**Who and why**

A rental firm places robots with small turning shops for months at a time. It needs a six-axis robot arm with a double gripper to tend a lathe: put in a sawn blank, take out a turned ring. Units are moved often, crashed now and then, and serviced on the customer's floor.

**Work and motion**
- 10 kg at the flange, gripper included; 1,420 mm from the base axis to the wrist centre.
- Steel blanks of 82 mm and rings held on 70 mm, up to 2 kg each, one of each at a time.
- Swing of at least 300° about the base.
- At least 170°/s on the three main axes and 350°/s on the wrist axes.
- Repeatability of ±0.1 mm at the flange.
- The last 400 mm of forearm behind the wrist passes under the lathe's door head: at most 120 mm deep.

**Site**
- Existing plinths: four M16 anchors on a 250 mm square.
- Tool flange to ISO 9409-1-63-4-M6.
- Existing control cabinet: 21 mm cable, size 24B connector, 200 V three-phase drives, 24 V for tooling. Mean draw 1 kW.
- Air at 6 bar.
- Coolant spray and swarf; two shifts, about one part a minute.

**Rental needs**
- At most 160 kg complete, without the cabinet, for a small shop crane.
- Arm and work stay held when power or air fails.
- Cables and hoses that flex at the wrist are changed on site without cutting or soldering.

**Volume, cost, maker**
- 1,500 a year.
- Works cost aim: €12,000 without the cabinet. Tooling should pay back within a year's build.
- The maker is a general machine builder. It has no means of finishing gear teeth once they are hard.

**Design reasoning**

**1. Start with the moments at full stretch**

I take the 10 kg midway between the two workpieces: 59 mm ahead of the flange and 57 mm off its axis. The flange is 100 mm from the wrist centre, so the lever is √(159² + 57²) = 169 mm and J5 holds 98 N × 0.169 m = 17 N m. J4 also carries the forearm's 11 kg, whose centre I put 70 mm to one side of its axis: 9.81 × √((11 × 0.07 + 10 × 0.057)² + (10 × 0.159)²) = 20 N m. J6 holds 98 × 0.057 = 6 N m. The wrist's own weight adds about 2 N m to J4 and to J5.

For the main axes I estimate 13 kg for the lower arm, 20 for the elbow, 11 for the forearm, 3 for the wrist and 3 for the valve box.
- J3: mass times lever is 15.9 kg m along the forearm and 7.3 kg m across it, so √(15.9² + 7.3²) × 9.81 = about 170 N m.
- J2: (13 × 0.3 + 47 × 0.6 + 17.5) kg m × 9.81 = about 490 N m.

| Axis | Holds, N m | Rated / peak, N m | Top speed, °/s | Motor, rpm |
|---|---|---|---|---|
| J1 | – | 370 / 1,000 | 210 | 3,880 |
| J2 | 490 | 490 / 1,200 | 190 | 3,990 |
| J3 | 170 | 230 / 600 | 210 | 4,240 |
| J4 | 22 | 28 / 80 | 400 | 4,150 |
| J5 | 19 | 26 / 75 | 400 | 2,120 |
| J6 | 6 | 10 / 15 | 600 | 4,560 |

The motors reach 5,000 rpm for the seconds of a move. J1 carries no weight, only about 63 kg m² at full stretch: 1,000 / 63 = 16 rad/s², or 210°/s in about a quarter of a second, rotor aside. J2 has no continuous margin at full stretch, and that shapes the next choices.

**2. Divide the reach, and keep the load near J2's plane**

The shoulder stands 150 mm forward. With a 600 mm lower arm, a 200 mm rise at the elbow and a 640 mm forearm, the reach is 150 + 600 + √(640² + 200²) = 1,420 mm.

A forked shoulder needs a second bearing and closes in the lower arm. I use one arm at the side, carried by the reducer's own main bearings. It leans outward and the elbow brings the forearm back into line with the base axis, so the payload hardly tilts J2's bearings.

A rod from the shoulder could drive J3. Carrying the 3.1 kg motor on the elbow costs J2 only 3.1 × 9.81 × 0.6 = 18 N m and avoids the rod and its joints, so the motor rides.

**3. Put the iron where J2 does not lift it**

The base is grey iron and the turret ductile iron. The castings beyond J2 are A356-T6, because iron there would overload J2.

The lower arm is a box about 100 × 50 mm at the waist, with walls of 9 to 10 mm. J2's peak gives 1,200,000 / 52,600 = 23 MPa. J1's bends it the thin way, at a hole, with at most 1,000,000 / 21,000 = 48 MPa. The hole's edge about doubles that, and cast A356-T6 bears only some 60 MPa in fatigue, so the edge must be worked out for the real load cycle, and the wall thickened if it fails.

Ten M10 screws on a 90 mm circle hold it. At 40 kN each and friction of 0.12 they pass 10 × 40 × 0.12 × 0.045 = 2.2 kN m. A bare head would press 40,000 / 106 = 377 MPa into the aluminium; a 20 mm captive washer halves that.

**4. Leave J1 open for the cables**

A motor on the J1 axis would force the harness outside. I set it 80 mm off the axis and drive a hollow cycloidal reducer through 20:60 gears, 111:1 in all. The harness makes a free turn in the base and rises through a 41 mm tube. J2 and J3 need no passage, so their motors sit on the axis, with reducers of 126:1 and 121:1.

**5. Fit two wrist motors under the door head**

Two 60 mm motors, one above the other, need 120 mm plus two 5 mm walls: 130 mm. I put them one behind the other, and the forearm is 101 mm deep. The rear motor drives J6 through an Oldham coupling and a long pinion that passes the front motor.

Motors in the elbow with concentric shafts would fill the J4 bore, which I want for hoses. Three more hollow precision reducers would strain the cost aim. Bought hypoid sets of 30:1, 23.5:1 and 13:1 turn the corner and leave the tool lines' way open. Lead angles of 9° to 17° let a jammed wrist be pushed free with the brakes off.

J5 has its bearing on one side only. A fork would add a second arm and enclose the tool lines. The price is up to 98 × √(0.159² + (0.082 + 0.057)²) = 21 N m of tilt from the payload on a 50 × 80 × 13 crossed-roller bearing.

**6. Make gears that never need hard finishing**

The ten spur gears are 42CrMo4, quenched and tempered to 30 HRC and hobbed last. The flanks bear about 770 MPa. The 24:80 flange pair sees 620 MPa at rated torque; J6's motor, the same as J4's, could give about 80 × 46 / 62 = 59 N m, which would take it to 620 × √5.9 = 1,500 MPa. The controller therefore holds J6 to 10 × (770 / 620)² = 15 N m, which slows its starts. That leaves nothing for shock or uneven contact, and J6's brake can put 1.3 × 45.6 = 59 N m on the pair when power fails at speed. Unless a full sum clears both, the pair must be widened or bought hardened. Hardened, ground gears would last longer but would have to be bought. An eccentric pin sets this pair's backlash to 0.04 mm.

**7. Survive crashes and lost supplies**

J1 to J3 stop on pressed 16 mm pins with urethane bushes. J2 is the worst, at the rear, where the arm's weight adds to the drive: (1,200 + 490) / 0.097 = 17.4 kN, 11.5 mm from the seat, gives about 500 MPa. Quenched and tempered 42CrMo4 yields at about 750. An overrun at speed bends the pin, which is renewed.

Every motor has a brake. J2's gives 9 × 126 = 1,130 N m against 490; J3's, with the least to spare, 3 × 121 = 363 against 170. 

The grippers close without current and keep 60 N a jaw from springs. At friction of 0.15 that holds 3 × 60 × 0.15 = 27 N against 20 N for a 2 kg piece. That is too little: stopping J1 alone from full speed at 16 rad/s², with the piece 1.58 m out, takes 2 × √(9.8² + 25² + 21²) = 68 N, and J2 and J3 can stop at the same moment and add to it. With air the jaws press with 180 N, and 3 × 180 × 0.15 = 81 N leaves too little for that. Before release, grippers of at least 400 N a jaw must replace these, for 3 × 400 × 0.15 = 180 N, each with a piloted check valve that traps its closing air.

**8. Part the lines that wear from those that stay**

The wrist harness begins at a 26-pin socket on the elbow. Its finished motor plugs pass a 30 mm hole, the J4 bore and a 32 mm hole. Four hoses and two sensor leads run through J4 and the 40 mm flange bore, with 925 mm free between holds. They twist up to 190° + 270° = 460°, which is why J6 is limited to ±270°. J4 to J6 have no hard stops; the controller alone limits them, so a lost count could tear the lines. The harness through J4 carries 200 V, so J4 must get a trailing stop that allows its 380°; room for it has to be found in the elbow.

Motor bay and tool tunnel are separate rooms, and the tunnel has two drains. Gaskets, O-rings, lip seals and flange sealant close the rooms that hold oil. The forearm's motor bay has a gasket under its lid, and a slit bush where the harness enters. The slit can let coolant in, so a split sealing gland must replace the bush.

**Making**
- Seven structural castings: sand cast with 1.5° draft and 3 mm stock, then milled. Iron rules out die casting for two of them, and dies for the other five would hardly pay back in a year; milling from solid wastes metal and hours.
- Two motor covers: moulded ABS. Their notches lean 3.5° so the mould halves do not rub. The turret cover's top hole lies across the pull and is drilled afterwards.
- Motor plates and bearing housings: milled 6061.
- Hubs, sleeves, flange and spacers: turned, and ground where a lip or a bearing sits.
- Brackets, guard and valve box: laser-cut, bent steel. Lids: flat aluminium sheet.
- Gaskets: die cut.
- Bought: motors, reducers, hypoid and mitre sets, bearings, seals, valves, gripper bodies and connectors.

**Assembly**
1. Anchor the base; fit cable tube, J1 reducer and input sleeve, then turret and J1 motor.
2. Fit J2 reducer, stops, lower arm and J2 motor.
3. On the bench, join elbow, J4 drive and forearm; add the J3 drive and hang the unit on the lower arm.
4. Slide in the J6 drive. Shim the wrist on the bench, bolt it on and clamp the coupling.
5. Fit the gripper, the main and wrist harnesses, panel, covers and valve box, then the tool lines and the box's hood.
6. Fill with grease and oil; set each axis at its witness marks.

**Service:** the sight glasses show both oil levels. The main harness has soldered battery leads, so changing it is workshop work.

**Check against the brief**
- Payload: to be tested. J2 is at its rating at full stretch; weigh the links and test for heat.
- Reach: met, 1,420 mm.
- Workpieces: diameters met; one finger set for 82 mm, one for 70 mm. The 2 kg is missed until stronger grippers are in.
- Base swing: met, 340°.
- Speeds: met, from 190°/s and 400°/s. With J5 at full speed, J6 must slow to about 530°/s to keep its motor below 5,000 rpm.
- Repeatability: to be tested. At the workpiece, 114 mm out, the flange pair alone allows 0.04 × 114 / 40 = 0.11 mm of play.
- Forearm depth: met, 101 mm with J4 at 0°.
- Plinth, cabinet and air connections: met in size, with 18 mm holes on a 250 mm square, a 24B connector, a gland for 15 to 25 mm and a 6 mm air inlet. The cabinet's pin layout and drive currents must still be asked of the buyer.
- Tool flange: met, with the 63 mm bolt circle, 40 mm pilot, pin hole and 80 mm rim. The flange is 92 mm wide to cover the seal, and a tool that centres on the outside would not fit over that, so its front 8 mm are turned down to 80 mm.
- Mean draw of 1 kW: to be tested.
- Coolant and swarf: to be tested, once the motor bay has its sealing gland.
- Two-shift duty: to be tested, chiefly the flange pair and the twisting tool lines.
- Mass: met, 137 kg with valve box and gripper.
- Holding on failure: the brakes meet it at rest; the spring grip misses it in a sudden stop, and the mended grip is to be tested.
- Wrist lines changed on site: met, with plugs, push-in fittings and board terminals; a sensor's lead is changed with its sensor.
- Volume: 1,500 a year is the basis for the processes above.
- Cost and tooling payback: not costed, and to be worked out before release. Sand castings, hypoid sets and gears hobbed in the shop serve them.

**Open points, not yet in the model that follows**
- No release without them: the safer grip, J4's stop, the motor bay's gland, and the sums for lower arm, flange pair and cost.
- To be worked out for the grip: whether 400 N a jaw holds the piece when J1, J2 and J3 stop together, which grippers give 400 N a jaw, whether they suit the hub and the 10 kg, and where their check valves sit.

design.py (build123d, millimetres) builds the pieces and their assembly, and ends with product, the parts list, where each made piece names the folder of its shop programs. Its other words: bodies: what moves as one, the first standing still; joins: how the copies of a body hold; joints: a tree, each at 0 in the pose drawn; stops: copies that meet at the end of a range; couples: gears, screws, belts and cables; order: each copy with the way it comes from, and how far; show: about six seconds of the product at work; stands: false if it is held, hung or bolted down; mounted: what a wall, door or bench holds; prop: only held or worked on; yearly: how many are made in a year; spec: the ratings, loads, sizes and flows of such a product; drives: what moves each axis; tools: tool points with their payload; harnesses: wires and cables with their ends, holds and runs, cut to length; tolerances: datums, sizes and fits that matter, by piece. Part 1 of 6:

FILE: design.py
"""Six-axis machine tending robot, 10 kg at 1,420 mm, with valve box and double gripper.

Every link has its own frame: X forward, Y to the robot's left, Z up.
"""
import math
from collections import defaultdict, namedtuple
from contextlib import contextmanager
from functools import cache

from build123d import *


X, Y, Z, O = Vector(1, 0, 0), Vector(0, 1, 0), Vector(0, 0, 1), Vector(0, 0, 0)
ADD, CUT, COMMON = Mode.ADD, Mode.SUBTRACT, Mode.INTERSECT

# ---------------------------------------------------------------- standards

PITCH = {3: 0.5, 4: 0.7, 5: 0.8, 6: 1, 8: 1.25, 10: 1.5, 12: 1.5, 16: 2}  # ISO 261; M12 is the sight glass's fine thread
CLEARANCE = {3: 3.4, 4: 4.5, 5: 5.5, 6: 6.6, 8: 9, 10: 11, 16: 18}  # ISO 273
CAP_HEAD = {3: 5.5, 4: 7, 5: 8.5, 6: 10, 8: 13, 10: 16, 16: 24}  # ISO 4762
BUTTON_HEAD = {3: 5.7, 4: 7.6, 5: 9.5, 6: 10.5}  # ISO 7380
HEX_KEY = {3: 2.5, 4: 3, 5: 4, 6: 5, 8: 6, 10: 8, 16: 14}
COUNTERBORE = {3: 6.5, 4: 8, 5: 10, 6: 11, 8: 15, 10: 18}
DRILL_POINT = {"through": 140, "point": 140, "flat": 180, "mark": 118}
KEY = {11: (4, 1.8), 12: (4, 1.8), 14: (5, 2.3), 19: (6, 2.8), 22: (6, 2.8)}  # DIN 6885: width, depth in the hub
DRAFT = math.tan(math.radians(1.5))
SHUT_OFF = math.tan(math.radians(3.5))  # where a mould's halves shut on each other
STOCK = 3  # left on the castings for machining
LEAD_IN = 0.5
EDGE_BREAK = 0.3  # on the open edges of milled faces; cut, but not drawn
SLIP, WIDE_SLIP = 0.04, 0.16  # off a pilot's diameter, and off a cover's
PRESS, LIGHT_PRESS, SEAT_PRESS = 0.03, 0.015, 0.01  # on a pressed diameter; light for a thin bearing ring; m5 on a 10 mm seat
SHIM = 0.5  # picked from 0.3 to 0.7, to set a mesh or to suit a measured ring and seat
NIP = 0.04  # with its shim, an outer ring is so much wider than the seat that its retainer shuts
PROUD = 0.4  # a hypoid pinion's outer rings stand so far out of their bore, and the keeper bears on them alone
GASKET_SHEET, GASKET = 1, 0.8  # as cut, and squeezed by 20%
CORD, GROOVE_WIDE, GROOVE_DEEP = 2, 2.7, 1.5  # ISO 3601 face seal: squeezed by 25%, filled to 78%

# ---------------------------------------------------------------- places and patterns


def at(point, way=Z, x=None):
    """The place whose z points along way."""
    return Location(Plane(point, x_dir=x or (Y if abs(way.X) > 0.99 else X - way * way.X), z_dir=way))


def spot(place, *point):
    return (place * Pos(Vector(*point))).position


def heading(place, way):
    return spot(place, way) - place.position


def polar(radius, angle):
    return radius * math.cos(math.radians(angle)), radius * math.sin(math.radians(angle))


def across(way, level):
    """The sketch plane square to a main axis; its coordinates are (y, z), (x, z) or (x, y)."""
    return Plane.YZ.offset(level) if way.X else Plane.XZ.offset(-level) if way.Y else Plane.XY.offset(level)


def on(way, level, points):
    return [across(way, level).from_local_coords(p) for p in points]


def circle_of(d, angles, centre=(0, 0), start=0):
    """Points on a pitch circle: so many, evenly spaced, or at the angles listed."""
    angles = [start + 360 * k / angles for k in range(angles)] if isinstance(angles, int) else angles
    return [(centre[0] + polar(d / 2, a)[0], centre[1] + polar(d / 2, a)[1]) for a in angles]


def grid(us, vs):
    return [(u, v) for u in us for v in vs]


def mirror_u(half):
    return [*half, *[(-u, *rest) for u, *rest in reversed(half) if u]]


def mirror_v(half):
    return [*half, *[(u, -v, *rest) for u, v, *rest in reversed(half) if v]]


class Bolts(namedtuple("Bolts", "size length heads way grip kind", defaults=["ISO4762"])):
    """A screwed joint: where the heads bear, the way they face, and the thickness that they clamp."""

    def seen_from(self, place):
        return self._replace(heads=[spot(place.inverse(), p) for p in self.heads], way=heading(place.inverse(), self.way))

    def below(self, depth):
        return [p - self.way * depth for p in self.heads]

    @property
    def thread(self):
        return math.ceil(self.length - self.grip + 1.5 * PITCH[self.size])


def bolts(size, length, way, level, points, grip, kind="ISO4762"):
    """Screws along a main axis into the face at level."""
    return Bolts(size, length, [p + way * grip for p in on(way, level, points)], way, grip, kind)


BUTTON = "ISO7380"

# ---------------------------------------------------------------- outlines
# An outline runs anticlockwise like a belt round wheels (u, v, radius); a negative radius is a hollow.


def rounded(corners):
    """The outline of a polygon whose corners (u, v, radius) are rounded."""
    if sum(a[0] * b[1] - a[1] * b[0] for a, b in zip(corners, [*corners[1:], corners[0]])) < 0:
        corners = corners[::-1]
    wheels = []
    for k, (u, v, r) in enumerate(corners):
        here = Vector(u, v)
        a, b = ((Vector(*corners[i % len(corners)][:2]) - here).normalized() for i in (k - 1, k + 1))
        centre = here + (a + b) * (r / abs(a.cross(b).Z))
        wheels.append((centre.X, centre.Y, math.copysign(r, b.cross(a).Z)))
    return wheels


def oblong(u0, u1, v0, v1, r=0):
    return rounded([(u0, v0, r), (u1, v0, r), (u1, v1, r), (u0, v1, r)])


def disc(d, centre=(0, 0)):
    return [(*centre, d / 2)]


def hexagon(flats):
    return [(*p, 0) for p in circle_of(flats / math.cos(math.radians(30)), 6)]


def grown(wheels, by):
    return [(u, v, r + by) for u, v, r in wheels]


def tangents(wheels):
    """For each wheel, where the outline meets it and where it leaves it."""
    sides = []
    for (u0, v0, r0), (u1, v1, r1) in zip(wheels, [*wheels[1:], wheels[0]]):
        out = math.atan2(v1 - v0, u1 - u0) - math.acos((r0 - r1) / math.hypot(u1 - u0, v1 - v0))
        sides.append(Vector(math.cos(out), math.sin(out)))
    return [(Vector(u, v) + sides[k - 1] * r, Vector(u, v) + sides[k] * r) for k, (u, v, r) in enumerate(wheels)]


def sketch(wheels, way=Z, level=0):
    with BuildSketch(across(way, level)) as s:
        if len(wheels) == 1:
            with Locations(wheels[0][:2]):
                Circle(wheels[0][2])
        else:
            ends = tangents(wheels)
            with BuildLine():
                for (_, before), (meet, leave) in zip([ends[-1], *ends], ends):
                    Line(before, meet)
                    if (leave - meet).length > 1e-6:
                        TangentArc(meet, leave, tangent=meet - before)
            make_face()
    return s.sketch.face()


def section(points):
    """Half a section (radius, z), to revolve about z."""
    return Face(Wire.make_polygon([(r, 0, z) for r, z in points]))


def steps(rows, edge):
    """The line along steps (diameter, from, to), every proud corner chamfered; edge is negative in a bore."""
    line = []
    for k, (d, z0, z1) in enumerate(rows):
        drops = [(d - rows[i][0]) / 2 * math.copysign(1, edge) if 0 <= i < len(rows) else 9 for i in (k - 1, k + 1)]
        a, b = (min(abs(edge), drop / 2) if drop > 0 else 0 for drop in drops)
        line += [(d / 2 - math.copysign(a, edge), z0)] * bool(a) + [(d / 2, z0 + a), (d / 2, z1 - b)]
        line += [(d / 2 - math.copysign(b, edge), z1)] * bool(b)
    return line


def toothed(module, count, thin, addendum=1):
    """Involute teeth of 20 degrees, the first on +x; thin comes off each tooth's thickness."""
    pitch = module * count / 2
    base, root, tip = pitch * math.cos(math.radians(20)), pitch - 1.25 * module, pitch + addendum * module
    involute = lambda r: math.tan(a := math.acos(min(base / r, 1))) - a
    half = lambda r: math.degrees((math.pi / 2 - thin / module) / count + involute(pitch) - involute(r))
    low, edges = max(base, root), []
    for k in range(count):
        point = lambda r, side, k=k: Vector(*polar(r, 360 * k / count + side * half(r)))
        for side in (-1, 1):
            edges.append(Edge.make_three_point_arc(point(low, side), point((low + tip) / 2, side), point(tip, side)))
            if low > root:
                edges.append(Edge.make_line(point(root, side), point(low, side)))
        edges += [Edge.make_line(point(tip, -1), point(tip, 1)), Edge.make_line(point(root, 1), point(root, -1, k + 1))]
    return Face(Wire(edges))


# ---------------------------------------------------------------- features
# These work on the part that is being built. Machined features are also listed in FEATURES, for the programs.

FEATURES = []
Blank = namedtuple("Blank", "wheels way low high")
Window = namedtuple("Window", "wheels")
Fold = namedtuple("Fold", "start end length angle radius parent frame")
Faced = namedtuple("Faced", "name way level span stock wall")
Pocket = namedtuple("Pocket", "name way level wheels depth inside", defaults=[True])
Channel = namedtuple("Channel", "way level wheels width depth")
Grooves = namedtuple("Grooves", "way lines depth")
Bored = namedtuple("Bored", "name way point d depth core fit lead")
Spigot = namedtuple("Spigot", "name way point d outer height long")
Drilled = namedtuple("Drilled", "way points d depth end tap thread ream")
Turned = namedtuple("Turned", "outside inside edge")
Teeth = namedtuple("Teeth", "module count thin low high")
Keyway = namedtuple("Keyway", "width reach low high")


def prism(wheels, way, low, high, mode=ADD):
    extrude(sketch(wheels, way, low), high - low, dir=way, mode=mode)


def block(x0, x1, y0, y1, z0, z1, mode=ADD):
    with Locations((x0, y0, z0)):
        Box(x1 - x0, y1 - y0, z1 - z0, align=Align.MIN, mode=mode)


def rod(d, low, high, mode=ADD, place=Pos()):
    with Locations(place * Pos(0, 0, (low + high) / 2)):
        Cylinder(d / 2, high - low, mode=mode)


def lofted(way, levels, mode=ADD):
    loft([sketch(wheels, way, level) for level, wheels in levels], ruled=True, mode=mode)


def drafted(wheels, way, low, high, parting, edge=0, mode=ADD):
    """A cast body, widest at the parting, its two end faces rounded by edge."""
    levels = sorted({low, min(max(parting, low), high), high})
    widest = min(abs(level - parting) for level in levels)
    with BuildPart() as body:
        lofted(way, [(level, grown(wheels, (widest - abs(level - parting)) * DRAFT)) for level in levels])
        if edge:
            ends = [level for level in (low, high) if abs(level - parting) > widest]
            fillet([e for e in body.edges() if any(abs(e.center().dot(way) - level) < 1e-4 for level in ends)], edge)
    add(body.part, mode=mode)


def blank(wheels, thickness, way=Z, low=0):
    """A plate, or the face of a sheet piece that stays flat."""
    prism(wheels, way, low, low + thickness)
    FEATURES.append(Blank(wheels, way, low, low + thickness))


def window(wheels, thickness):
    prism(wheels, Z, 0, thickness, CUT)
    FEATURES.append(Window(wheels))


def fold(start, end, length, thickness, angle=90, parent=None):
    """A flange bent up from an edge (anticlockwise) of the blank or of a parent flange, with an inner radius of one thickness."""
    a, b, t = Vector(*start), Vector(*end), thickness
    out = (b - a).normalized().cross(Z)
    arc = lambda r, turn: a + Z * 2 * t + out * polar(r, turn)[1] - Z * polar(r, turn)[0]
    leg = out * polar(length, angle)[0] + Z * polar(length, angle)[1]
    bends = [Edge.make_three_point_arc(arc(r, 0), arc(r, angle / 2), arc(r, angle)) for r in (t, 2 * t)]
    straight = Wire.make_polygon([arc(t, angle), arc(t, angle) + leg, arc(2 * t, angle) + leg, arc(2 * t, angle)], close=False)
    base, pivot, along = parent.frame if parent else Pos(), a + Z * 2 * t, (b - a).normalized()
    extrude(base * Face(Wire([*bends, *straight.edges(), Edge.make_line(a, a + Z * t)])), (b - a).length, dir=heading(base, along))
    FEATURES.append(Fold(a, b, length, angle, t, parent, base * Pos(pivot) * Location(O, along, -angle) * Pos(-pivot)))
    return FEATURES[-1]


def faced(name, way, level, span, stock=2 * STOCK, wall=None):
    """A milled face over span (u0, u1, v0, v1); wall is the index of the side where a shoulder stands."""
    extrude(sketch(oblong(*span), way, level), stock, dir=way, mode=CUT)
    FEATURES.append(Faced(name, way, level, span, stock, wall))


def pocket(name, way, level, wheels, depth):
    extrude(sketch(wheels, way, level), depth, dir=-way, mode=CUT)
    FEATURES.append(Pocket(name, way, level, wheels, depth))


def channel(way, level, wheels):
    """An O-ring's groove along an outline."""
    outer, inner = (sketch(grown(wheels, side * GROOVE_WIDE / 2), way, level).outer_wire() for side in (1, -1))
    extrude(Face(outer, [inner]), GROOVE_DEEP, dir=-way, mode=CUT)
    FEATURES.append(Channel(way, level, wheels, GROOVE_WIDE, GROOVE_DEEP))


def bored(name, way, point, d, depth, core=0, fit=False, lead=0):
    """A round seat under point; core is the hole that is there before."""
    mouth = [(d / 2, -lead), (d / 2 + lead, 0)] if lead else [(d / 2, 0)]
    revolve(at(point, way) * section([(0, 0), (0, -depth), (d / 2, -depth), *mouth]), Axis(point, way), mode=CUT)
    FEATURES.append(Bored(name, way, Vector(point), d, depth, core, fit, lead))


def seat(name, way, point, d, depth, core=0, lead=LEAD_IN):
    """An H7 bore with its lead-in."""
    bored(name, way, point, d, depth, core, True, lead)


def sealed_seat(name, way, point, d, depth, core=0):
    """A pilot bore with an O-ring's groove round its mouth."""
    bored(f"{name} O-ring", way, point, d + 2 * GROOVE_WIDE, GROOVE_DEEP, core)
    seat(name, way, Vector(point) - way * GROOVE_DEEP, d, depth - GROOVE_DEEP, core)


def spigot(name, way, point, d, outer, height, long=0):
    """Leaves a spigot of d standing on a round face at point; where it is so long, it ends in a lead-in."""
    tip = [(d / 2 - LEAD_IN, height), (d / 2 - LEAD_IN, long), (d / 2, long - LEAD_IN)] if long else [(d / 2, height)]
    revolve(at(point, way) * section([(d / 2, 0), (outer / 2, 0), (outer / 2, height), *tip]), Axis(point, way), mode=CUT)
    FEATURES.append(Spigot(name, way, Vector(point), d, outer, height, long))


def flats(name, way, level, wheels, d, depth):
    """Leaves an outline standing on the end of a shaft of d."""
    extrude(Face(sketch(disc(d + 1), way, level).outer_wire(), [sketch(wheels, way, level).outer_wire()]), depth, dir=-way, mode=CUT)
    FEATURES.append(Pocket(name, way, level, wheels, depth, False))


def grooved(way, lines, depth):
    """V grooves of 90 degrees along lines (from, to) on a face."""
    for a, b in lines:
        side = way.cross(b - a).normalized()
        extrude(Face(Wire.make_polygon([a + corner * depth for corner in (side, way, -side, -way)])), (b - a).length, dir=b - a, mode=CUT)
    FEATURES.append(Grooves(way, lines, depth))


def drilled(way, points, d, depth, end="through", tap=0, thread=0, ream=False):
    """Holes under points; they end "through", "flat", in the drill's "point", or in the steeper one of a "mark"."""
    tip = d / 2 / math.tan(math.radians(DRILL_POINT[end] / 2)) * (end in ("point", "mark"))
    wall = [(d / 2, -depth), (d / 2, 0)]
    if tap:
        wall = [(d / 2, -depth), (d / 2, -thread)] * (thread < depth) + [(tap / 2, -thread), (tap / 2, 0)]
    hole = Solid.revolve(section([(0, 0), (0, -depth - tip), *wall]), 360, Axis.Z)
    with Locations(*[at(p, way) for p in points]):
        add(hole, mode=CUT)
    FEATURES.append(Drilled(way, [Vector(p) for p in points], d, depth, end, tap, thread, ream))


def threaded(way, points, size, thread, through=0):
    depth = through or thread + math.ceil(2 * PITCH[size])
    drilled(way, points, round(size - PITCH[size] + 0.01, 1), depth, "through" if through else "point", size, thread)


def tapped(joint, through=0):
    threaded(joint.way, joint.below(joint.grip), joint.size, through or joint.thread, through)


def ported(ports):
    """Ways for grease and oil, (mouth, way out, depth), tapped M6."""
    for mouth, way, depth in ports:
        drilled(way, [Vector(mouth) + way], 5, depth + 1, "point", 6, min(15, depth - 2))


def marked(point, way):
    """A witness mark. At an axis's zero, the marks on its two links lie in line; that gives the motor's turn, and its encoder the rest."""
    drilled(way, [Vector(point) + way * 2], 3, 3, "mark")


def cleared(joint, thickness=None, under=0, sunk=0, from_behind=False):
    """Clearance holes for a joint's screws, in the piece that lies so far under the heads."""
    thickness = thickness or joint.grip - under
    if sunk:
        drilled(joint.way, joint.below(-sunk), COUNTERBORE[joint.size], sunk, "flat")
    way = -joint.way if from_behind else joint.way
    drilled(way, joint.below(under + thickness * from_behind), CLEARANCE[joint.size], thickness + sunk * from_behind)


def turned(outside, inside=(), edge=LEAD_IN):
    """A round piece along z, from its steps (diameter, from, to)."""
    bore = steps(inside, -edge) if inside else [(0, outside[0][1]), (0, outside[-1][2])]
    revolve(section(steps(outside, edge) + bore[::-1]), Axis.Z)
    FEATURES.append(Turned(outside, inside, edge))


def hobbed(pair, count, low, high):
    gaps = Face(Wire.make_circle(pair.module * (count / 2 + 2)), [toothed(pair.module, count, pair.thin, 1.1).outer_wire()])
    extrude(Pos(0, 0, low) * gaps, high - low, dir=Z, mode=CUT)
    FEATURES.append(Teeth(pair.module, count, pair.thin, low, high))


def keywayed(d, low, high):
    width, depth = KEY[d]
    block(0, d / 2 + depth, -width / 2, width / 2, low, high, CUT)
    FEATURES.append(Keyway(width, d / 2 + depth, low, high))


def pebble(facets, radius, wall=0):
    """The body behind flat facets (point, outward normal), every edge rounded; with wall, the room inside it."""
    with BuildPart() as body:
        Box(2000, 2000, 2000)
        for point, normal in facets:
            split(bisect_by=Plane(point, z_dir=normal).offset(-radius), keep=Keep.BOTTOM)
        offset(amount=radius - wall, kind=Kind.ARC)
    return body.part


def creases(body):
    """The edges at which two faces do not run smoothly into each other."""
    normals = defaultdict(list)
    for face in body.faces():
        for edge in face.edges():
            normals[edge].append(face.normal_at(edge @ 0.5))
    return [edge for edge, sides in normals.items() if sides[0].get_angle(sides[-1]) > 0.5]


def meshed(pinion, wheel, way, count):
    """Where x points on a pinion and on its wheel of count teeth, so that a tooth meets a gap."""
    line = Vector(wheel) - Vector(pinion)
    line = (line - way * line.dot(way)).normalized()
    return line, (-line).rotate(Axis(O, way), 180 / count)


# ---------------------------------------------------------------- axes

SHOULDER_OUT, SHOULDER_UP, LOWER_ARM, ELBOW_UP, FOREARM, FLANGE_OUT = 150, 450, 600, 200, 640, 100
POSE = {"J1": 85, "J2": -32, "J3": -60, "J4": 0, "J5": -58, "J6": -28}  # J3 against the lower arm
RANGE = {"J1": (-170, 170), "J2": (-90, 160), "J3": (-75, 180),
         "J4": (-190, 190), "J5": (-140, 140), "J6": (-270, 270)}  # as set for tool lines through the wrist; bare, J5 has 190 and J6 360 each way

BASE = Rot(0, 0, 180 - POSE["J1"])
TURRET = BASE * Rot(0, 0, POSE["J1"])
ARM = TURRET * Pos(SHOULDER_OUT, 0, SHOULDER_UP) * Rot(0, POSE["J2"], 0)
ELBOW = ARM * Pos(0, 0, LOWER_ARM) * Rot(0, -POSE["J3"], 0)
FORE = ELBOW * Pos(0, 0, ELBOW_UP) * Rot(POSE["J4"], 0, 0)
WRIST = FORE * Pos(FOREARM, 0, 0) * Rot(0, -POSE["J5"], 0)
TOOL = WRIST * at((FLANGE_OUT, 0, 0), X) * Rot(0, 0, POSE["J6"])  # z out of the flange
J2_XZ, J3_XZ, J4_YZ, J5_XZ = (SHOULDER_OUT, SHOULDER_UP), (0, LOWER_ARM), (0, ELBOW_UP), (FOREARM, 0)

# ---------------------------------------------------------------- bought drives

# Power and torque are for continuous duty; every motor runs to 5,000 rpm for the seconds that a move takes.
# nose: how far a washer or the reducer's input gear goes past the shaft; draw: the screw through it; plug: the power plug's insert;
# seal: diameter and width of the oil seal in the pilot
Motor = namedtuple("Motor", "square pilot circle screw flange body brake_d brake encoder_d encoder shaft_d shaft collar spigot nose draw plug seal")
J1_MOTOR = Motor(110, 95, 130, 8, 12, 95, 96, 30, 84, 35, 19, 38, 8, 5, 2, (6, 14), 14, (35, 7))
J2_MOTOR = Motor(130, 110, 145, 8, 12, 95, 106, 30, 84, 35, 22, 22, 8, 5, 15, (6, 25), 14, (38, 7))
J3_MOTOR = Motor(80, 70, 90, 6, 8, 80, 72, 28, 62, 27, 14, 18, 6, 5, 12, (4, 20), 14, (28, 6))
WRIST_MOTOR = Motor(60, 50, 70, 5, 8, 52, 52, 24, 46, 24, 11, 25, 6, 5, 2, (4, 12), 10, (24, 5))
J5_MOTOR = WRIST_MOTOR._replace(body=69)
SERVOS = {"J1": J1_MOTOR, "J2": J2_MOTOR, "J3": J3_MOTOR, "Wrist": WRIST_MOTOR, "J5": J5_MOTOR}
SOCKET_HIGH, PLUG_IN, ENCODER_PLUG, LATCH = 2, 6, 8, 0.35

# Along z from the face that the case is bolted to. The first stage has teeth on the input gear and on each crank; the case has ring pins.
Reducer = namedtuple("Reducer", "outer flange body pilot inset hub length recess module teeth crank pins")
J1_REDUCER = Reducer(190, 22, 166, 160, 14, 130, 40, 0, 1, 74, 38, 70)
J2_REDUCER = Reducer(160, 24, 128, 118, 6, 114, 56, 2, 0.9, 16, 50, 40)
J3_REDUCER = Reducer(133, 22, 107, 94, 4, 92, 57, 5, 1, 12, 36, 40)
ECCENTRIC, CRANK_GEAR, HOLD_FROM, DISC_FROM, DISC, OUTPUT_FROM = 1, 9, 11, 23, 7, 39  # from the recess in the case's input end
POSTS = [a + b for a in (0, 120, 240) for b in (-20, 20)]
GREASE_WAY, GREASE_RING = 10, 20  # through the middle of the J2 and J3 carriers, and the O-ring round it

# A hypoid set: the pinion's starts, hand, pitch diameter and offset, the ring's teeth and their radii, and the pinion's neck and head along its cartridge.
# The lead angles are 9, 9 and 17 degrees, so the load can turn each motor when its brake is off
RIGHT, LEFT = 1, -1
Hypoid = namedtuple("Hypoid", "starts hand d offset teeth inner outer neck root tip")
J4_HYPOID = Hypoid(2, LEFT, 13, 24, 60, 44, 56, 16, -50, -67)
J5_HYPOID = Hypoid(2, LEFT, 12, 18, 47, 29, 39, 16, -83, -98)
J6_HYPOID = Hypoid(3, RIGHT, 10, 15, 39, 18, 25, 10, -99, -111)
HYPOIDS = {"J4": J4_HYPOID, "J5": J5_HYPOID, "J6": J6_HYPOID}
RATIO = {**{axis: 1 + r.crank / r.teeth * r.pins for axis, r in (("J1", J1_REDUCER), ("J2", J2_REDUCER), ("J3", J3_REDUCER))},
         **{axis: gears.teeth / gears.starts for axis, gears in HYPOIDS.items()}}
MESH_GAP, HYPOID_TOOTH = 0.2, 1.2  # hypoid and mitre teeth are drawn up to their pitch faces

Bearing = namedtuple("Bearing", "bore outer width")
SLEEVE_BEARING, DRIVE_BEARING = Bearing(55, 72, 9), Bearing(12, 24, 6)
PINION_BEARING, J6_PINION_BEARING, MITRE_BEARING = Bearing(12, 32, 10), Bearing(10, 22, 6), Bearing(10, 26, 8)  # angular contact, in pairs back to back
ROLL_BEARING, BEND_BEARING = Bearing(70, 90, 10), Bearing(50, 80, 13)
TUBE_SEAL, ROLL_SEAL, HUB_SEAL, BEND_SEAL = Bearing(45, 58, 7), Bearing(76, 84, 4), Bearing(48, 56, 4), Bearing(56, 64, 4)
SHAFT_SEAL = Bearing(8, 16, 5)
MITRE_LEDGE, BEND_LEDGE, ROLL_LEDGE = 21, 72, 84  # the bore of the shoulder that an outer ring stands on
SHIMS = {10: 16, 12: 18, 50: 57, 70: 76, MITRE_LEDGE: MITRE_BEARING.outer, BEND_LEDGE: BEND_BEARING.outer, ROLL_LEDGE: ROLL_BEARING.outer}  # bore: outside
BOND, END_FLOAT = 0.03, 0.3  # the J1 sleeve's outer rings slide in, find their depth, and set in retaining compound

# A pair's backlash is twice thin. No machine finishes hard flanks, so the gears are hobbed last, from bar that is quenched and tempered to 30 HRC;
# it bears 770 MPa on the flanks, and rated torque gives 620 in the flange pair and 350 at most in the others
Pair = namedtuple("Pair", "module pinion wheel thin")
J1_PAIR, J4_PAIR, J5_PAIR, J6_PAIR = Pair(2, 20, 60, 0.04), Pair(1, 26, 54, 0.04), Pair(1, 34, 46, 0.04), Pair(1, 38, 40, 0.04)
FLANGE_PAIR = Pair(1, 24, 80, 0.02)

# A pinion's cartridge, along z from its last bearing's face: bearings below, keeper, wheel and nut above
CARTRIDGES = {"J4": (PINION_BEARING, 32), "J5": (PINION_BEARING, 68), "J6": (J6_PINION_BEARING, 68)}  # the bearings, and the length over both
SPACERS = {axis: length - 2 * bearing.width for axis, (bearing, length) in CARTRIDGES.items()}
WHEEL_HUB, WHEEL_END, THREAD_FROM, SHAFT_END, GEAR_ROOM, MOTOR_PLATE, HUB_OF_WHEEL, PINION_WAY = 8, 16, 14, 22, 24, 8, 19, 17
SHAFT_NUT, KEY_FROM, KEY_TO = 10, 2, 12
KEEPER, THRUST_KEEPER, THRUST_HALF, THRUST_WINDOW = 3, 5, 19, 26
KEEPER_SHAPE = [(17.5, 0, 4.5), (0, 0, 13), (-17.5, 0, 4.5), (0, 0, 13)]
J6_KEEPER_SHAPE = [(15, 0, 4.5), (0, 0, 13), (-15, 0, 4.5), (0, 0, 13)]
KEEPER_BOLTS = bolts(3, 10, Z, 0, [ear[:2] for ear in KEEPER_SHAPE[::2]], KEEPER, BUTTON)
THRUST_BOLTS = bolts(4, 14, Z, -PROUD, circle_of(40, 4, start=45), THRUST_KEEPER + PROUD, BUTTON)  # at 1.5 N m they press with 7.5 kN, twice the peak thrust
J6_KEEPER_BOLTS = bolts(3, 12, Z, -PROUD, [ear[:2] for ear in J6_KEEPER_SHAPE[::2]], THRUST_KEEPER + PROUD, BUTTON)  # at 0.6 N m, with 2 kN

# A hard stop is a pressed pin with a urethane bush. It bears the drive's peak torque; an overrun at speed bends it, and it is renewed
STOP_D, STOP_SEAT, STOP_BODY, BUFFER_BORE, BUFFER_D, BUFFER = 16, 20, 18, 17.5, 25, 20
CLAMP_WIDE, CLAMP_LONG, CLAMP_HIGH, CLAMP_PITCH = 59, 30, 42, 40  # DIN 3015 group 4
DOWEL_D, DOWEL, DOWEL_SEAT, DOWEL_PLAY = 4, 10, 6, 0.1  # the hole that only clocks a piece has the play


def centres(pair, rise=0):
    """How far apart the shafts of a pair stand sideways, if one lies higher by rise."""
    return math.sqrt((pair.module * (pair.pinion + pair.wheel) / 2) ** 2 - rise ** 2)


def draw_screw(motor):
    """Holds the keyed pinion, a slip fit, against the collar of a motor's shaft."""
    return bolts(*motor.draw, -Z, 1 - motor.shaft, [(0, 0)], 1 + motor.nose, BUTTON)


def motor_bolts(motor, place, length):
    heads = [spot(place, *p, motor.flange) for p in circle_of(motor.circle, 4, start=45)]
    return Bolts(motor.screw, length, heads, heading(place, Z), motor.flange)


def clamp_bolts(place, length, lid=0):
    """A cable clamp stands on z = 0 and its bore runs along x."""
    heads = [spot(place, 0, side * CLAMP_PITCH / 2, CLAMP_HIGH + lid) for side in (-1, 1)]
    return Bolts(6, length, heads, heading(place, Z), CLAMP_HIGH + lid)


# ---------------------------------------------------------------- base and J1

FOOT, FOOT_HOLES, FOOT_HIGH, BASE_SHOULDER, BASE_TOP, BASE_WALL, BASE_CEILING = 283, 250, 24, 226, 240, 9, 206
PANEL_X, PANEL = -130, 4
CARRIER_Z = 236
CASE_Z = CARRIER_Z + J1_REDUCER.length
J1_REDUCER_AT = at((0, 0, CASE_Z), -Z)
SLEEVE_Z, CENTRE_GEAR_Z, CENTRE_GEAR, CENTRE_PILOT, GEAR_CEILING, DECK = 270, 305, 14, 60, 322, 342
TUBE_BORE, TUBE_COLLAR, TUBE_COLLAR_D, TUBE_RING_D = 41, 4, 56, 50
FOOT_BOLTS = bolts(16, 50, Z, 0, grid(*[(-FOOT_HOLES / 2, FOOT_HOLES / 2)] * 2), FOOT_HIGH + 3)
CARRIER_BOLTS = bolts(10, 60, Z, CARRIER_Z, circle_of(J1_REDUCER.hub - 24, POSTS), J1_REDUCER.length + J1_REDUCER.inset - HOLD_FROM)
CENTRE_BOLTS = bolts(5, 16, Z, CENTRE_GEAR_Z, circle_of(74, 6), 9)
TURRET_BOLTS = bolts(8, 40, Z, CASE_Z, circle_of(176, [40, 140, 180, 200, 220, 270, 290, 310]), 24)
J1_STOP = Vector(130, 0, BASE_SHOULDER + 1)
RIB_X, RIB_R = 128, 24  # the rib under the J1 stop
CLAMPING_HOLES = [Vector(RIB_X + RIB_R - (z + STOCK) * DRAFT, 0, z) for z in (60, 100, 140, 180)]  # in the rib's flat
# Grease enters through base and carrier at the reducer's lowest place, which also drains it, and rises past discs and gears to the deck
J1_INLET_WAY, RISER_D, RISER_RING = Vector(*polar(1, 60)), 5, 8
J1_INLET, J1_RISER = (J1_INLET_WAY * 104.5 + Z * 215, J1_INLET_WAY, 66.5), J1_INLET_WAY * 38 + Z * CARRIER_Z
BASE_EARTH = bolts(5, 10, -X, PANEL_X + 14, [(20, 190)], 1, BUTTON)  # on a ring terminal and a bare, spot-faced lug

PANEL_AT = at((PANEL_X, 0, 0), -X, -Y)  # seen from behind: u to the right, v up
PANEL_SHAPE = oblong(-91, 91, 34, 217, 6)
PANEL_BOLTS = bolts(5, 12, -X, PANEL_X + GASKET, grid((-84, 84), (42, 126, 210)), PANEL + GASKET, BUTTON)
SOCKET_UV, BATTERY_UV, AIR_UV, EARTH_UV = (52, 130), (-35, 82), (-45, 178), (0, 172)
SOCKET_AT, BATTERY_AT, AIR_AT = (PANEL_AT * Pos(*uv, PANEL) for uv in (SOCKET_UV, BATTERY_UV, AIR_UV))
SOCKET_BOLTS = bolts(4, 8, Z, 0, grid((-16, 16), (-65, 65)), 4, BUTTON)  # size 24B
BATTERY_BOLTS = bolts(4, 16, Z, 0, grid((-36, 36), (0,)), 12)
EARTH_BOLT = bolts(5, 12, Z, PANEL, [EARTH_UV], 0, BUTTON)
GLAND_AT, GLAND_D, GLAND_PITCH, GLAND_THREAD, GLAND_BORE = Pos(0, 36, 92), 32, 1.5, 6, 22  # EN 62444 M32, for the controller's 21 mm cable
LEVER_PIVOT, LEVER_CATCH, LEVER_PIN, LEVER_HALF = (50, 21), (50, 32), 4, 24
CELL_D, CELL, CELL_PITCH = 26, 50, 27  # IEC R14
BRACKET = 6
BASE_CLAMP = at((15, -21, 135), -Y, X)  # off the axis: the harness makes a free turn round the base before it rises
BASE_BRACKET_AT = at((PANEL_X, BASE_CLAMP.position.Y, BASE_CLAMP.position.Z), Y, X)
BASE_BRACKET_BOLTS = bolts(5, 10, -X, PANEL_X, grid((0, 18), (BASE_CLAMP.position.Z,)), PANEL, BUTTON)

# ---------------------------------------------------------------- turret and J2

TURRET_D, SKIRT_Z, SKIRT_BORE, TAIL_X, TAIL_TOP, SHOULDER_R = 224, 252, 198, -138, 285, 92
WALL_NEAR, WALL_FAR, PEDESTAL_FAR = 10, -22, -55
J1_OFFSET = centres(J1_PAIR)
J1_MOTOR_AT = at((0, J1_OFFSET, DECK), Z, -X)
J2_MOTOR_AT = at((SHOULDER_OUT, WALL_NEAR, SHOULDER_UP), Y, -X)
J2_REDUCER_AT = at((SHOULDER_OUT, WALL_FAR, SHOULDER_UP), -Y)
J1_MOTOR_BOLTS, J2_MOTOR_BOLTS = motor_bolts(J1_MOTOR, J1_MOTOR_AT, 22), motor_bolts(J2_MOTOR, J2_MOTOR_AT, 22)
J2_CASE_BOLTS = bolts(8, 40, -Y, WALL_FAR, circle_of(144, 12, J2_XZ), J2_REDUCER.flange)
J2_STOPS = on(Y, PEDESTAL_FAR, circle_of(194, [212, 258], J2_XZ))
EYES = [(172, -6, 535), (-130, -14, TAIL_TOP - 2)]
DECK_CLAMP = at((-35, -68, DECK), Z, Vector(*polar(1, 243)))
DECK_CLAMP_BOLTS = clamp_bolts(DECK_CLAMP, 50)
J1_PLUG, J1_VENT = (4, 110, 294), (10, -54, DECK)  # the level plug, and the outlet for the grease
J2_INLET_WAY = X.rotate(Axis.Y, -15)
J2_INLET = (Vector(SHOULDER_OUT, -6, SHOULDER_UP) + J2_INLET_WAY * (SHOULDER_R - 0.5), J2_INLET_WAY, 69)  # grease
SKIRT_HOLES = on(Y, 107, grid((-52, 52), (269,)))  # each in a flat pad

COVER_RIM, COVER_FACE, COVER_WALL, COVER_EDGE, COVER_BLEND = WALL_NEAR, 178, 3.5, 36, 30
COVER_SLOPE = ((-100, COVER_RIM, 505), Vector(-0.77, 0.05, 0.64).normalized())
COVER_SHARED = [((0, COVER_FACE, 0), (0, 1, 0)), ((0, -60, 0), (0, -1, 0)), ((0, COVER_RIM, 318), (0, 0.05, -1))]
COVER_FRONT = [((234, COVER_RIM, 0), (1, 0.13, 0)), ((0, COVER_RIM, 537), (0, 0.12, 1)), ((-30, 0, 0), (-1, 0.05, 0)),
               ((218, COVER_RIM, 510), (0.74, 0.05, 0.67)), ((196, COVER_RIM, 318), (0.6, 0.12, -0.8))]
COVER_REAR = [((-141, COVER_RIM, 450), (-1, 0.03, -0.1)), ((0, COVER_RIM, 543), (0, 0.03, 1)), ((68, 0, 0), (1, 0.05, 0)),
              COVER_SLOPE, ((0, COVER_FACE, 506), (0, 0.62, 0.78))]
TURRET_NOTCH = rounded([(-154, 0, 0), (120, 0, 0), (112, 50, 30), (66, 142, 12), (-66, 142, 12), (-112, 60, 20), (-150, 30, 0)])
NOTCH_UNDER, NOTCH_TOP = 300, DECK + 10
COVER_EARS = bolts(5, 12, Y, COVER_RIM, [(243, 405), (150, 308)], COVER_WALL, BUTTON)
COVER_SCREW = Bolts(5, 10, [spot(at(*COVER_SLOPE, COVER_SLOPE[1].cross(Y)), 0, -16, 0)], COVER_SLOPE[1], COVER_WALL, BUTTON)
STAY, STAY_HALF, STAY_TAB, STAY_BEND = 5, 15, 11, math.degrees(math.asin(COVER_SCREW.way.Z))
STAY_IN = -Vector(COVER_SCREW.way.X, COVER_SCREW.way.Y, 0).normalized()
STAY_TIP = COVER_SCREW.below(COVER_WALL)[0]
STAY_HIGH = STAY_TIP.Z - DECK - polar(2 * STAY, STAY_BEND)[1] - polar(STAY_TAB, STAY_BEND)[0]
STAY_BACK = 2 * STAY - polar(2 * STAY, STAY_BEND)[0] + polar(STAY_TAB, STAY_BEND)[1]
STAY_AT = at(Vector(STAY_TIP.X, STAY_TIP.Y, DECK) - STAY_IN * STAY_BACK, STAY_IN, Z)
STAY_BOLTS = Bolts(5, 12, [spot(STAY_AT, STAY, 0, z) for z in (19, 31)], Z, STAY, BUTTON)

# ---------------------------------------------------------------- lower arm

HUB2_R, HUB3_R, WAIST, ARM_WALL, ARM_EDGE = 82, 64, 100, 9, 6
HUB2_Y, HUB3_Y, ARM_INNER, ARM_OUTER, ARM_PARTING, HUB_PILOT = WALL_FAR - J2_REDUCER.length, -130, -135, -185, -150, 4
ARM_HOLE_D, ARM_HOLES = 38, (148, 292, 436)
Pad = namedtuple("Pad", "centre inner outer middle half low high")
J2_PAD = Pad((0, 0), 85, 106, 90, 23, -125, -58)
J3_LUG = Pad(J3_XZ, 70, 88, 270, 16, -140, -77)
ARM_WEBS = ARM_HOLES[::2]  # cast shut on the outer side, to screw the arm down by, and milled open last
ARM_SHAPE = [(0, 0, HUB2_R), (WAIST / 2 + 301, 225, -300), (0, LOWER_ARM, HUB3_R), (-WAIST / 2 - 301, 225, -300)]
WASHERS = {8: (16, 1.6), 10: (20, 2)}  # ISO 10673
HUB2_WEB, HUB3_WEB = 24, 17
HUB2_BOLTS = bolts(10, 40, -Y, HUB2_Y, circle_of(90, 10), HUB2_WEB + WASHERS[10][1])
HUB3_BOLTS = bolts(8, 30, -Y, HUB3_Y, circle_of(70, 10, J3_XZ), HUB3_WEB + WASHERS[8][1])
J2_OUTLET, J3_OUTLET = Vector(0, HUB2_Y - HUB2_WEB, 0), Vector(0, HUB3_Y - HUB3_WEB, LOWER_ARM)  # the grease leaves here, behind each reducer
ARM_CLAMPS = [at((0, ARM_OUTER, z), -Y, Z) for z in (195, 395)]
GUARD = 2
ARM_CLAMP_BOLTS = [clamp_bolts(place, 55, GUARD) for place in ARM_CLAMPS]
ARM_EARTH = bolts(5, 10, -Y, ARM_OUTER, [(-20, 262)], 1, BUTTON)  # on a ring terminal
GUARD_AT = at((0, ARM_OUTER - CLAMP_HIGH - GUARD, 0), Y, Z)

# ---------------------------------------------------------------- elbow, J3 and J4

ELBOW_FAR = HUB3_Y + J3_REDUCER.length
ELBOW_WALL, ELBOW_NEAR = ELBOW_FAR + 20, 62
SHELF_UNDER, SHELF, GEARBOX_UNDER, GEARBOX_TOP, GEARBOX_REAR, GEARBOX_FRONT = 58, 88, 72, 103, 62, 176
HEAD_REAR, HEAD_KNEE, NOSE, HEAD_SIDE = 79, 135, 185, 78
CHAMBER_D, CHAMBER_END, OIL_ROOM_D, OIL_ROOM_END, SEAL_PLATE, RETAINER_D, RETAINER = 138, 120, 118, 156, 6, 110, 12
J4_BEARING_X = NOSE - RETAINER - ROLL_BEARING.width
J4_PINION_XY, J4_MOTOR_XY, J4_RING_BACK, J4_RING_WEB, HUB_REAR = (130, J4_HYPOID.offset), (98, 0), 148, 6, 113
J3_REDUCER_AT, J3_MOTOR_AT = at((0, ELBOW_FAR, 0), -Y), at((0, ELBOW_WALL, 0), Y, X)
J4_MOTOR_AT = at((*J4_MOTOR_XY, GEARBOX_UNDER - MOTOR_PLATE), -Z, -Y)
J4_CARTRIDGE = at((*J4_PINION_XY, GEARBOX_UNDER + GEAR_ROOM), -Z)
J4_AXIS = at((0, *J4_YZ), X)
J3_CASE_BOLTS = bolts(6, 35, -Y, ELBOW_FAR, circle_of(120, 12), J3_REDUCER.flange)
J3_MOTOR_BOLTS, J4_CORNERS = motor_bolts(J3_MOTOR, J3_MOTOR_AT, 16), motor_bolts(WRIST_MOTOR, J4_MOTOR_AT, 14)
# One corner of the J4 motor lies under the gear room. The other three screws go on into the casting, so that seven stand round the plate's O-ring
J4_MOTOR_BOLTS = J4_CORNERS._replace(heads=[min(J4_CORNERS.heads, key=lambda head: (head - J4_CARTRIDGE.position).length)])
J4_THROUGH_BOLTS = Bolts(5, 25, [head for head in J4_CORNERS.heads if head not in J4_MOTOR_BOLTS.heads], -Z, WRIST_MOTOR.flange + MOTOR_PLATE)
J4_ROOM, J4_ROOM_SEAL = [(*J4_PINION_XY, 30), (*J4_MOTOR_XY, 17)], [(*J4_PINION_XY, 32.5), (*J4_MOTOR_XY, 28)]
J3_STOPS = on(Y, ELBOW_FAR, circle_of(164, [11.5, 63]))
ELBOW_CLAMPING = on(Y, ELBOW_FAR, circle_of(120, [300, 330, 0, 150, 180, 210]))  # six of the case's holes go through, to screw the housing down by
J4_PLATE_BOLTS = bolts(5, 16, -Z, GEARBOX_UNDER, [(105, 54), (157, 53), (168, 12), (150, -14)], MOTOR_PLATE)
J4_PLATE_DOWELS = [(80, 42), (164, -12)]
RETAINER_BOLTS = bolts(4, 16, X, NOSE - RETAINER, circle_of(99, 10, J4_YZ), 7)
J4_RING_BOLTS = bolts(4, 12, -X, J4_RING_BACK, circle_of(80, 6, J4_YZ), J4_RING_WEB)
ROOT_X = J4_BEARING_X + 6
ROOT_BOLTS = bolts(5, 40, -X, ROOT_X, circle_of(59, 10), ROOT_X - J4_RING_BACK + J4_RING_WEB)  # in the forearm's frame
SEAL_PLATE_BOLTS = bolts(5, 12, -X, CHAMBER_END, circle_of(128, 4, J4_YZ, 45), SEAL_PLATE)
LID, LID_HOLE = 3, 25
ELBOW_LID_AT = at((HEAD_REAR, 0, 0), -X, -Y)
ELBOW_LID_SHAPE = rounded(mirror_u([(48, 108, 6), (50, 143, 6), (76, 173, 8), (76, 244, 8), (35, 286, 8)]))
ELBOW_LID_BOLTS = bolts(5, 12, -X, HEAD_REAR, mirror_u([(38, 126), (68, 240), (30, 277)]), LID + GASKET, BUTTON)
SIGHT_GLASS, CHAMBER_PLUG = (127, HEAD_SIDE, 235), (94, HEAD_SIDE + 2, 184)  # this plug closes the dry cable chamber
J4_FILLER, J4_DRAIN = Vector(SIGHT_GLASS) - Y * (2 * HEAD_SIDE - 2), Vector(146, 30, GEARBOX_UNDER - MOTOR_PLATE)  # the drain is the bath's lowest place
J4_OIL_WAY = (127, -4, GEARBOX_UNDER + GEAR_ROOM)  # from the ring's room down to the spur room
J3_NIPPLE, J3_WEB_Y = (25, ELBOW_NEAR, 76), ELBOW_FAR + 9.5
# The nipple's way is met from the far face and crossed from the shelf
J3_PORTS = [((16, J3_WEB_Y, SHELF), Z, 68), ((14, ELBOW_FAR + 0.5, 76), Vector(*polar(1, 261)), 68)]
# The wrist harness starts at a socket on the head's far side; its finished motor plugs pass the hole behind it, and the like one in the forearm
WRIST_SOCKET_AT, WRIST_PLUG, WRIST_FLANGE, WRIST_SOCKET_BACK, PLUG_WAY = at((98, -HEAD_SIDE - 2, 214), -Y, -Z), 18, 37, 18, 30
WRIST_SOCKET_BOLTS = bolts(3, 10, Z, 0, grid(*[(-14.5, 14.5)] * 2), 3, BUTTON)
ELBOW_CLAMP = at((133, -128, 126), -X, -Y)
ELBOW_BRACKET_AT = at((133, ELBOW_FAR, 0), X, Y)
ELBOW_BRACKET_BOLTS = bolts(6, 16, -Y, ELBOW_FAR, grid((152, 166), (88,)), BRACKET)

J3_COVER_FACE, J3_COVER_WALL = 89, 3
J3_COVER_SHAPE, J3_COVER_FRONT = [(140, 26, 30), (-44, 10, 46), (-15, -4, 66), (140, -40, 30)], 77
J3_COVER_EARS = bolts(5, 12, Y, ELBOW_WALL, [(86, -58), (10, -78)], J3_COVER_WALL, BUTTON)
J3_EAR_ROOTS = [(72, -58), (10, -64)]
J3_NOTCH = (58, 90, -42, 70)
THIN = 1.5
J4_COVER_AT = at((0, ELBOW_NEAR + THIN, 0), -Y, X)
J4_COVER_BOLTS = bolts(6, 12, Y, ELBOW_NEAR, [(96, 82), (70, 82)], THIN)
J4_FRONT_BOLTS = bolts(3, 8, X, GEARBOX_FRONT - 1, grid((-21, 35), (GEARBOX_UNDER - MOTOR_PLATE / 2,)), THIN, BUTTON)
LOOP_GROMMET, TIE_HOLES = (138, 37), [(134, 57), (113, 33), (108, 20)]

# ---------------------------------------------------------------- valve box

BOX_REAR, BOX_FRONT, BOX_FAR, BOX_NEAR, BOX_TOP, TRAY = -143, 51, -85, 115, 218, 2
TRAY_AT, HOOD_AT = Pos(0, 0, SHELF), at((0, 0, BOX_TOP), -Z, X)
BOX_FLOOR = SHELF + TRAY
TRAY_BOLTS = bolts(6, 12, Z, SHELF, grid((-55, 38), (-50, 45)), TRAY)
HOOD_BOLTS = [bolts(4, 8, -Y, BOX_FAR + THIN, grid((-115, 20), (SHELF + 13,)), THIN, BUTTON),
              bolts(4, 8, -X, BOX_REAR + THIN, grid((-60, 90), (SHELF + 13,)), THIN, BUTTON)]
BOX_INLET = (-42, 99)
MANIFOLD_AT, BOARD_AT, BOARD_POST = Pos(-105, -20, BOX_FLOOR), Pos(-100, 66, BOX_FLOOR + 10), 10
BOARD_LONG, BOARD_WIDE, BOARD = 60, 64, 1.6
BOARD_BOLTS = bolts(3, 8, Z, 0, grid((-25, 25), (-27, 27)), BOARD, BUTTON)
MANIFOLD_BOLTS = bolts(4, 10, -Z, 0, grid((0,), (-30, 30)), TRAY, BUTTON)
# The tool lines are held at the back of the box, on the J4 axis, and turn freely from there to the gripper's hub
LINE_STAY_AT, LINE_LEG, LINE_BORE = at((-95, 0, BOX_FLOOR), -X, Z), (18, 32), 18
LINE_BUSH_AT = LINE_STAY_AT * Pos(ELBOW_UP - BOX_FLOOR, 0, STAY)
LINE_STAY_BOLTS = bolts(4, 8, -Z, BOX_FLOOR, grid((-114, -128), (sum(LINE_LEG) / 2,)), TRAY, BUTTON)
MANIFOLD_HIGH, VALVE_PITCH, VALVE_PORT_Z, CLINCH_HOLE, POST_D = 22, 20, 48, 5.4, 4.2

# ---------------------------------------------------------------- forearm, J5 and J6 drives

FORE_ROOT, FORE_KNEE, FORE_STEP, FORE_END, CASE_STEP, FORE_HALF, FORE_WALL = 186, 264, 420, 487, 522, 50, 5
FORE_NEAR, BEAM_NEAR, BEAM_R, PASSAGE = -27, -69, 48, 42
FORE_FAR, BEAM_FAR, BEAM_STEP, CASE_PARTING = -134, -116, 590, -90
CASE_REAR = FORE_END + MOTOR_PLATE
SHAFT_Y, J6_PLATE_X = -105, 333
J5_SHAFT, J6_SHAFT = (SHAFT_Y, J5_HYPOID.offset), (SHAFT_Y, -J6_HYPOID.offset)
J5_MOTOR_Y, J6_MOTOR_Y = SHAFT_Y + centres(J5_PAIR, J5_HYPOID.offset), SHAFT_Y + centres(J6_PAIR, J6_HYPOID.offset)
# The J6 drive stands on an upper and a lower pad, and its plate's ears fit between the milled shoulders beside them
J6_PADS, J6_SHOULDERS, J6_SHOULDER_HIGH, EAR_PLAY = {1: -107, -1: -75}, 82, 4, 0.06
J5_MOTOR_AT, J6_MOTOR_AT = at((FORE_END, J5_MOTOR_Y, 0), -X, -Y), at((J6_PLATE_X, J6_MOTOR_Y, 0), -X, -Y)
J5_MOTOR_BOLTS, J6_MOTOR_BOLTS = (motor_bolts(WRIST_MOTOR, place, 14) for place in (J5_MOTOR_AT, J6_MOTOR_AT))
J5_CARTRIDGE, J6_CARTRIDGE = (at((CASE_REAR + GEAR_ROOM, *shaft), -X) for shaft in (J5_SHAFT, J6_SHAFT))
J6_HOUSING_X = J6_PLATE_X + MOTOR_PLATE
DRIVE_CARTRIDGE = at((J6_HOUSING_X + GEAR_ROOM, *J6_SHAFT), -X)
DRIVE_SPAN, COUPLING_X, COUPLING_D, COUPLING, COUPLING_HUB = 18, 389, 24, 26, 9  # the span is over the drive shaft's bearings
COUPLING_AT, COUPLED = at((COUPLING_X, *J6_SHAFT), X, Z), COUPLING_HUB - 0.5  # each shaft ends inside its hub, short of the sliding disc
COUPLING_BOLTS = [bolts(3, 10, Y, -0.5, [(7.5, z)], 4) for z in (4, COUPLING - 4)]  # across the slit of each hub
DRIVE_KEEPER_AT = DRIVE_CARTRIDGE * Rot(0, 0, 90)
SHAFT_SEAL_AT = at((FORE_END, *J6_SHAFT), X)

J6_HOUSING_BOLTS = bolts(4, 35, X, J6_HOUSING_X, [(-53, 26), (SHAFT_Y, 17), (-53, -26)], 28)
J6_HOUSING_DOWELS = [(-121, 10), (-85, 26)]
WRIST_BUSH, WRIST_BUSH_D = Vector(395, FORE_NEAR - FORE_WALL, 25), 32  # in the wall between tool tunnel and motor bay
J6_PLATE_BOLTS = [bolts(4, length, -Y, J6_PADS[side], [(J6_PLATE_X + MOTOR_PLATE / 2, side * 37)], grip) for side, length, grip in ((1, 20, 12), (-1, 60, 51))]
CASE_BOLTS = [bolts(6, 45, X, FORE_END, grid((-50,), (-38, 38)), CASE_STEP - FORE_END),
              bolts(6, 90, X, FORE_END, grid((-126,), (-41, 41)), 78)]
CASE_DOWELS = grid((-68,), (-40, 40))
FORE_LID_AT, GEAR_LID_AT = at((0, FORE_FAR, 0), -Y, X), at((0, BEAM_FAR, 0), -Y, X)
FORE_LID_SHAPE = oblong(FORE_KNEE - 1, CASE_REAR - 0.5, -45, 45, 6)
FORE_LID_BOLTS = bolts(4, 10, -Y, FORE_FAR, grid((284, 320, 422, 460), (-39, 39)), LID + GASKET, BUTTON)
GEAR_LID, GEAR_LID_SHAPE = 6, disc(2 * BEAM_R - 1, J5_XZ)
GEAR_LID_BOLTS = bolts(3, 12, -Y, BEAM_FAR, circle_of(87, 8, J5_XZ), GEAR_LID + GASKET, BUTTON)
WRIST_GLASS = Vector(FOREARM + 20, 10, GEAR_LID)  # shows the wrist's oil; on the lid's face
CASE_PLUGS = bolts(5, 8, Y, FORE_NEAR - 1, grid((504,), (-39, 39)), 0)
FORE_PLUGS = [at((351, 31.5, side * 43), Vector(0, 1, side).normalized()) for side in (-1, 1)]  # on the chamfers
FORE_DRAINS = on(Z, -FORE_HALF - 1, grid((210, 408), (-18,)))  # let coolant out of the tool tunnel
CLIP_THREAD = (547, BEAM_NEAR, -30)
WRIST_PORTS = [(Vector(FOREARM, -99, 0) + way * (BEAM_R + 0.5), way, 11) for way in (-Z, X)]  # oil in and out for J5 and J6

# Along the J5 axis, outward from the wrist centre
J5_AXIS = at((FOREARM, 0, 0), -Y)
BEND_Z, RING_ROOM_D, RING_ROOM_Z, J5_WEB_END, J6_WEB_END = 75, 80, 92, 93, 98
BEND_END, BODY_END, BEND_SEAL_Z = BEND_Z + BEND_BEARING.width, BEND_Z + 7, BEND_Z - BEND_SEAL.width - LEAD_IN
BEND_FACE = BEND_Z + 2  # the retainer lies here, and is centred on the outer ring
BEND_BOLTS = bolts(3, 10, Y, -BEND_FACE, circle_of(87, 12, J5_XZ, 15), 4)
J5_RING_BOLTS = bolts(4, 16, -Y, -BODY_END, circle_of(41, 8, start=22.5), BEND_END - BODY_END)  # in the wrist's frame

# ---------------------------------------------------------------- wrist

BODY_NEAR, BODY_FAR, BODY_TOP, BODY_UNDER, WRIST_R, HOUSING_END, FLANGE_D, FLANGE_BORE = -35, -68, 38, 62, 56, 77, 92, 40
FLANGE_RIM_D, FLANGE_RIM = 80, 8  # the standard's rim, in front of the wider part that covers the seal
MITRE_Y = -centres(FLANGE_PAIR)
FLANGE_ROOM_X, FLANGE_TEETH, J6_BEARING_X = 43, (47, 55), 60
# The mitres, module 1.5, from their apex: the teeth's toe and heel and the gear's back
MITRE_TEETH, MITRE_TOE, MITRE_R, MITRE_BACK, MITRE_HUB, MITRE_HEX, MITRE_NUT = 20, 10, 15, 17, 14, 8.5, 8
MITRE_ROOM = [(48, -63), (41, -66), (36, -68.5)]  # diameter and floor of each step
MITRE_PAIR, MITRE_SHOULDER = 2 * MITRE_BEARING.width, 7
MITRE_SEAT, MITRE_END = J5_WEB_END - MITRE_PAIR - MITRE_SHOULDER, J6_WEB_END + 5.5  # the drive mitre's shaft, along the J5 axis
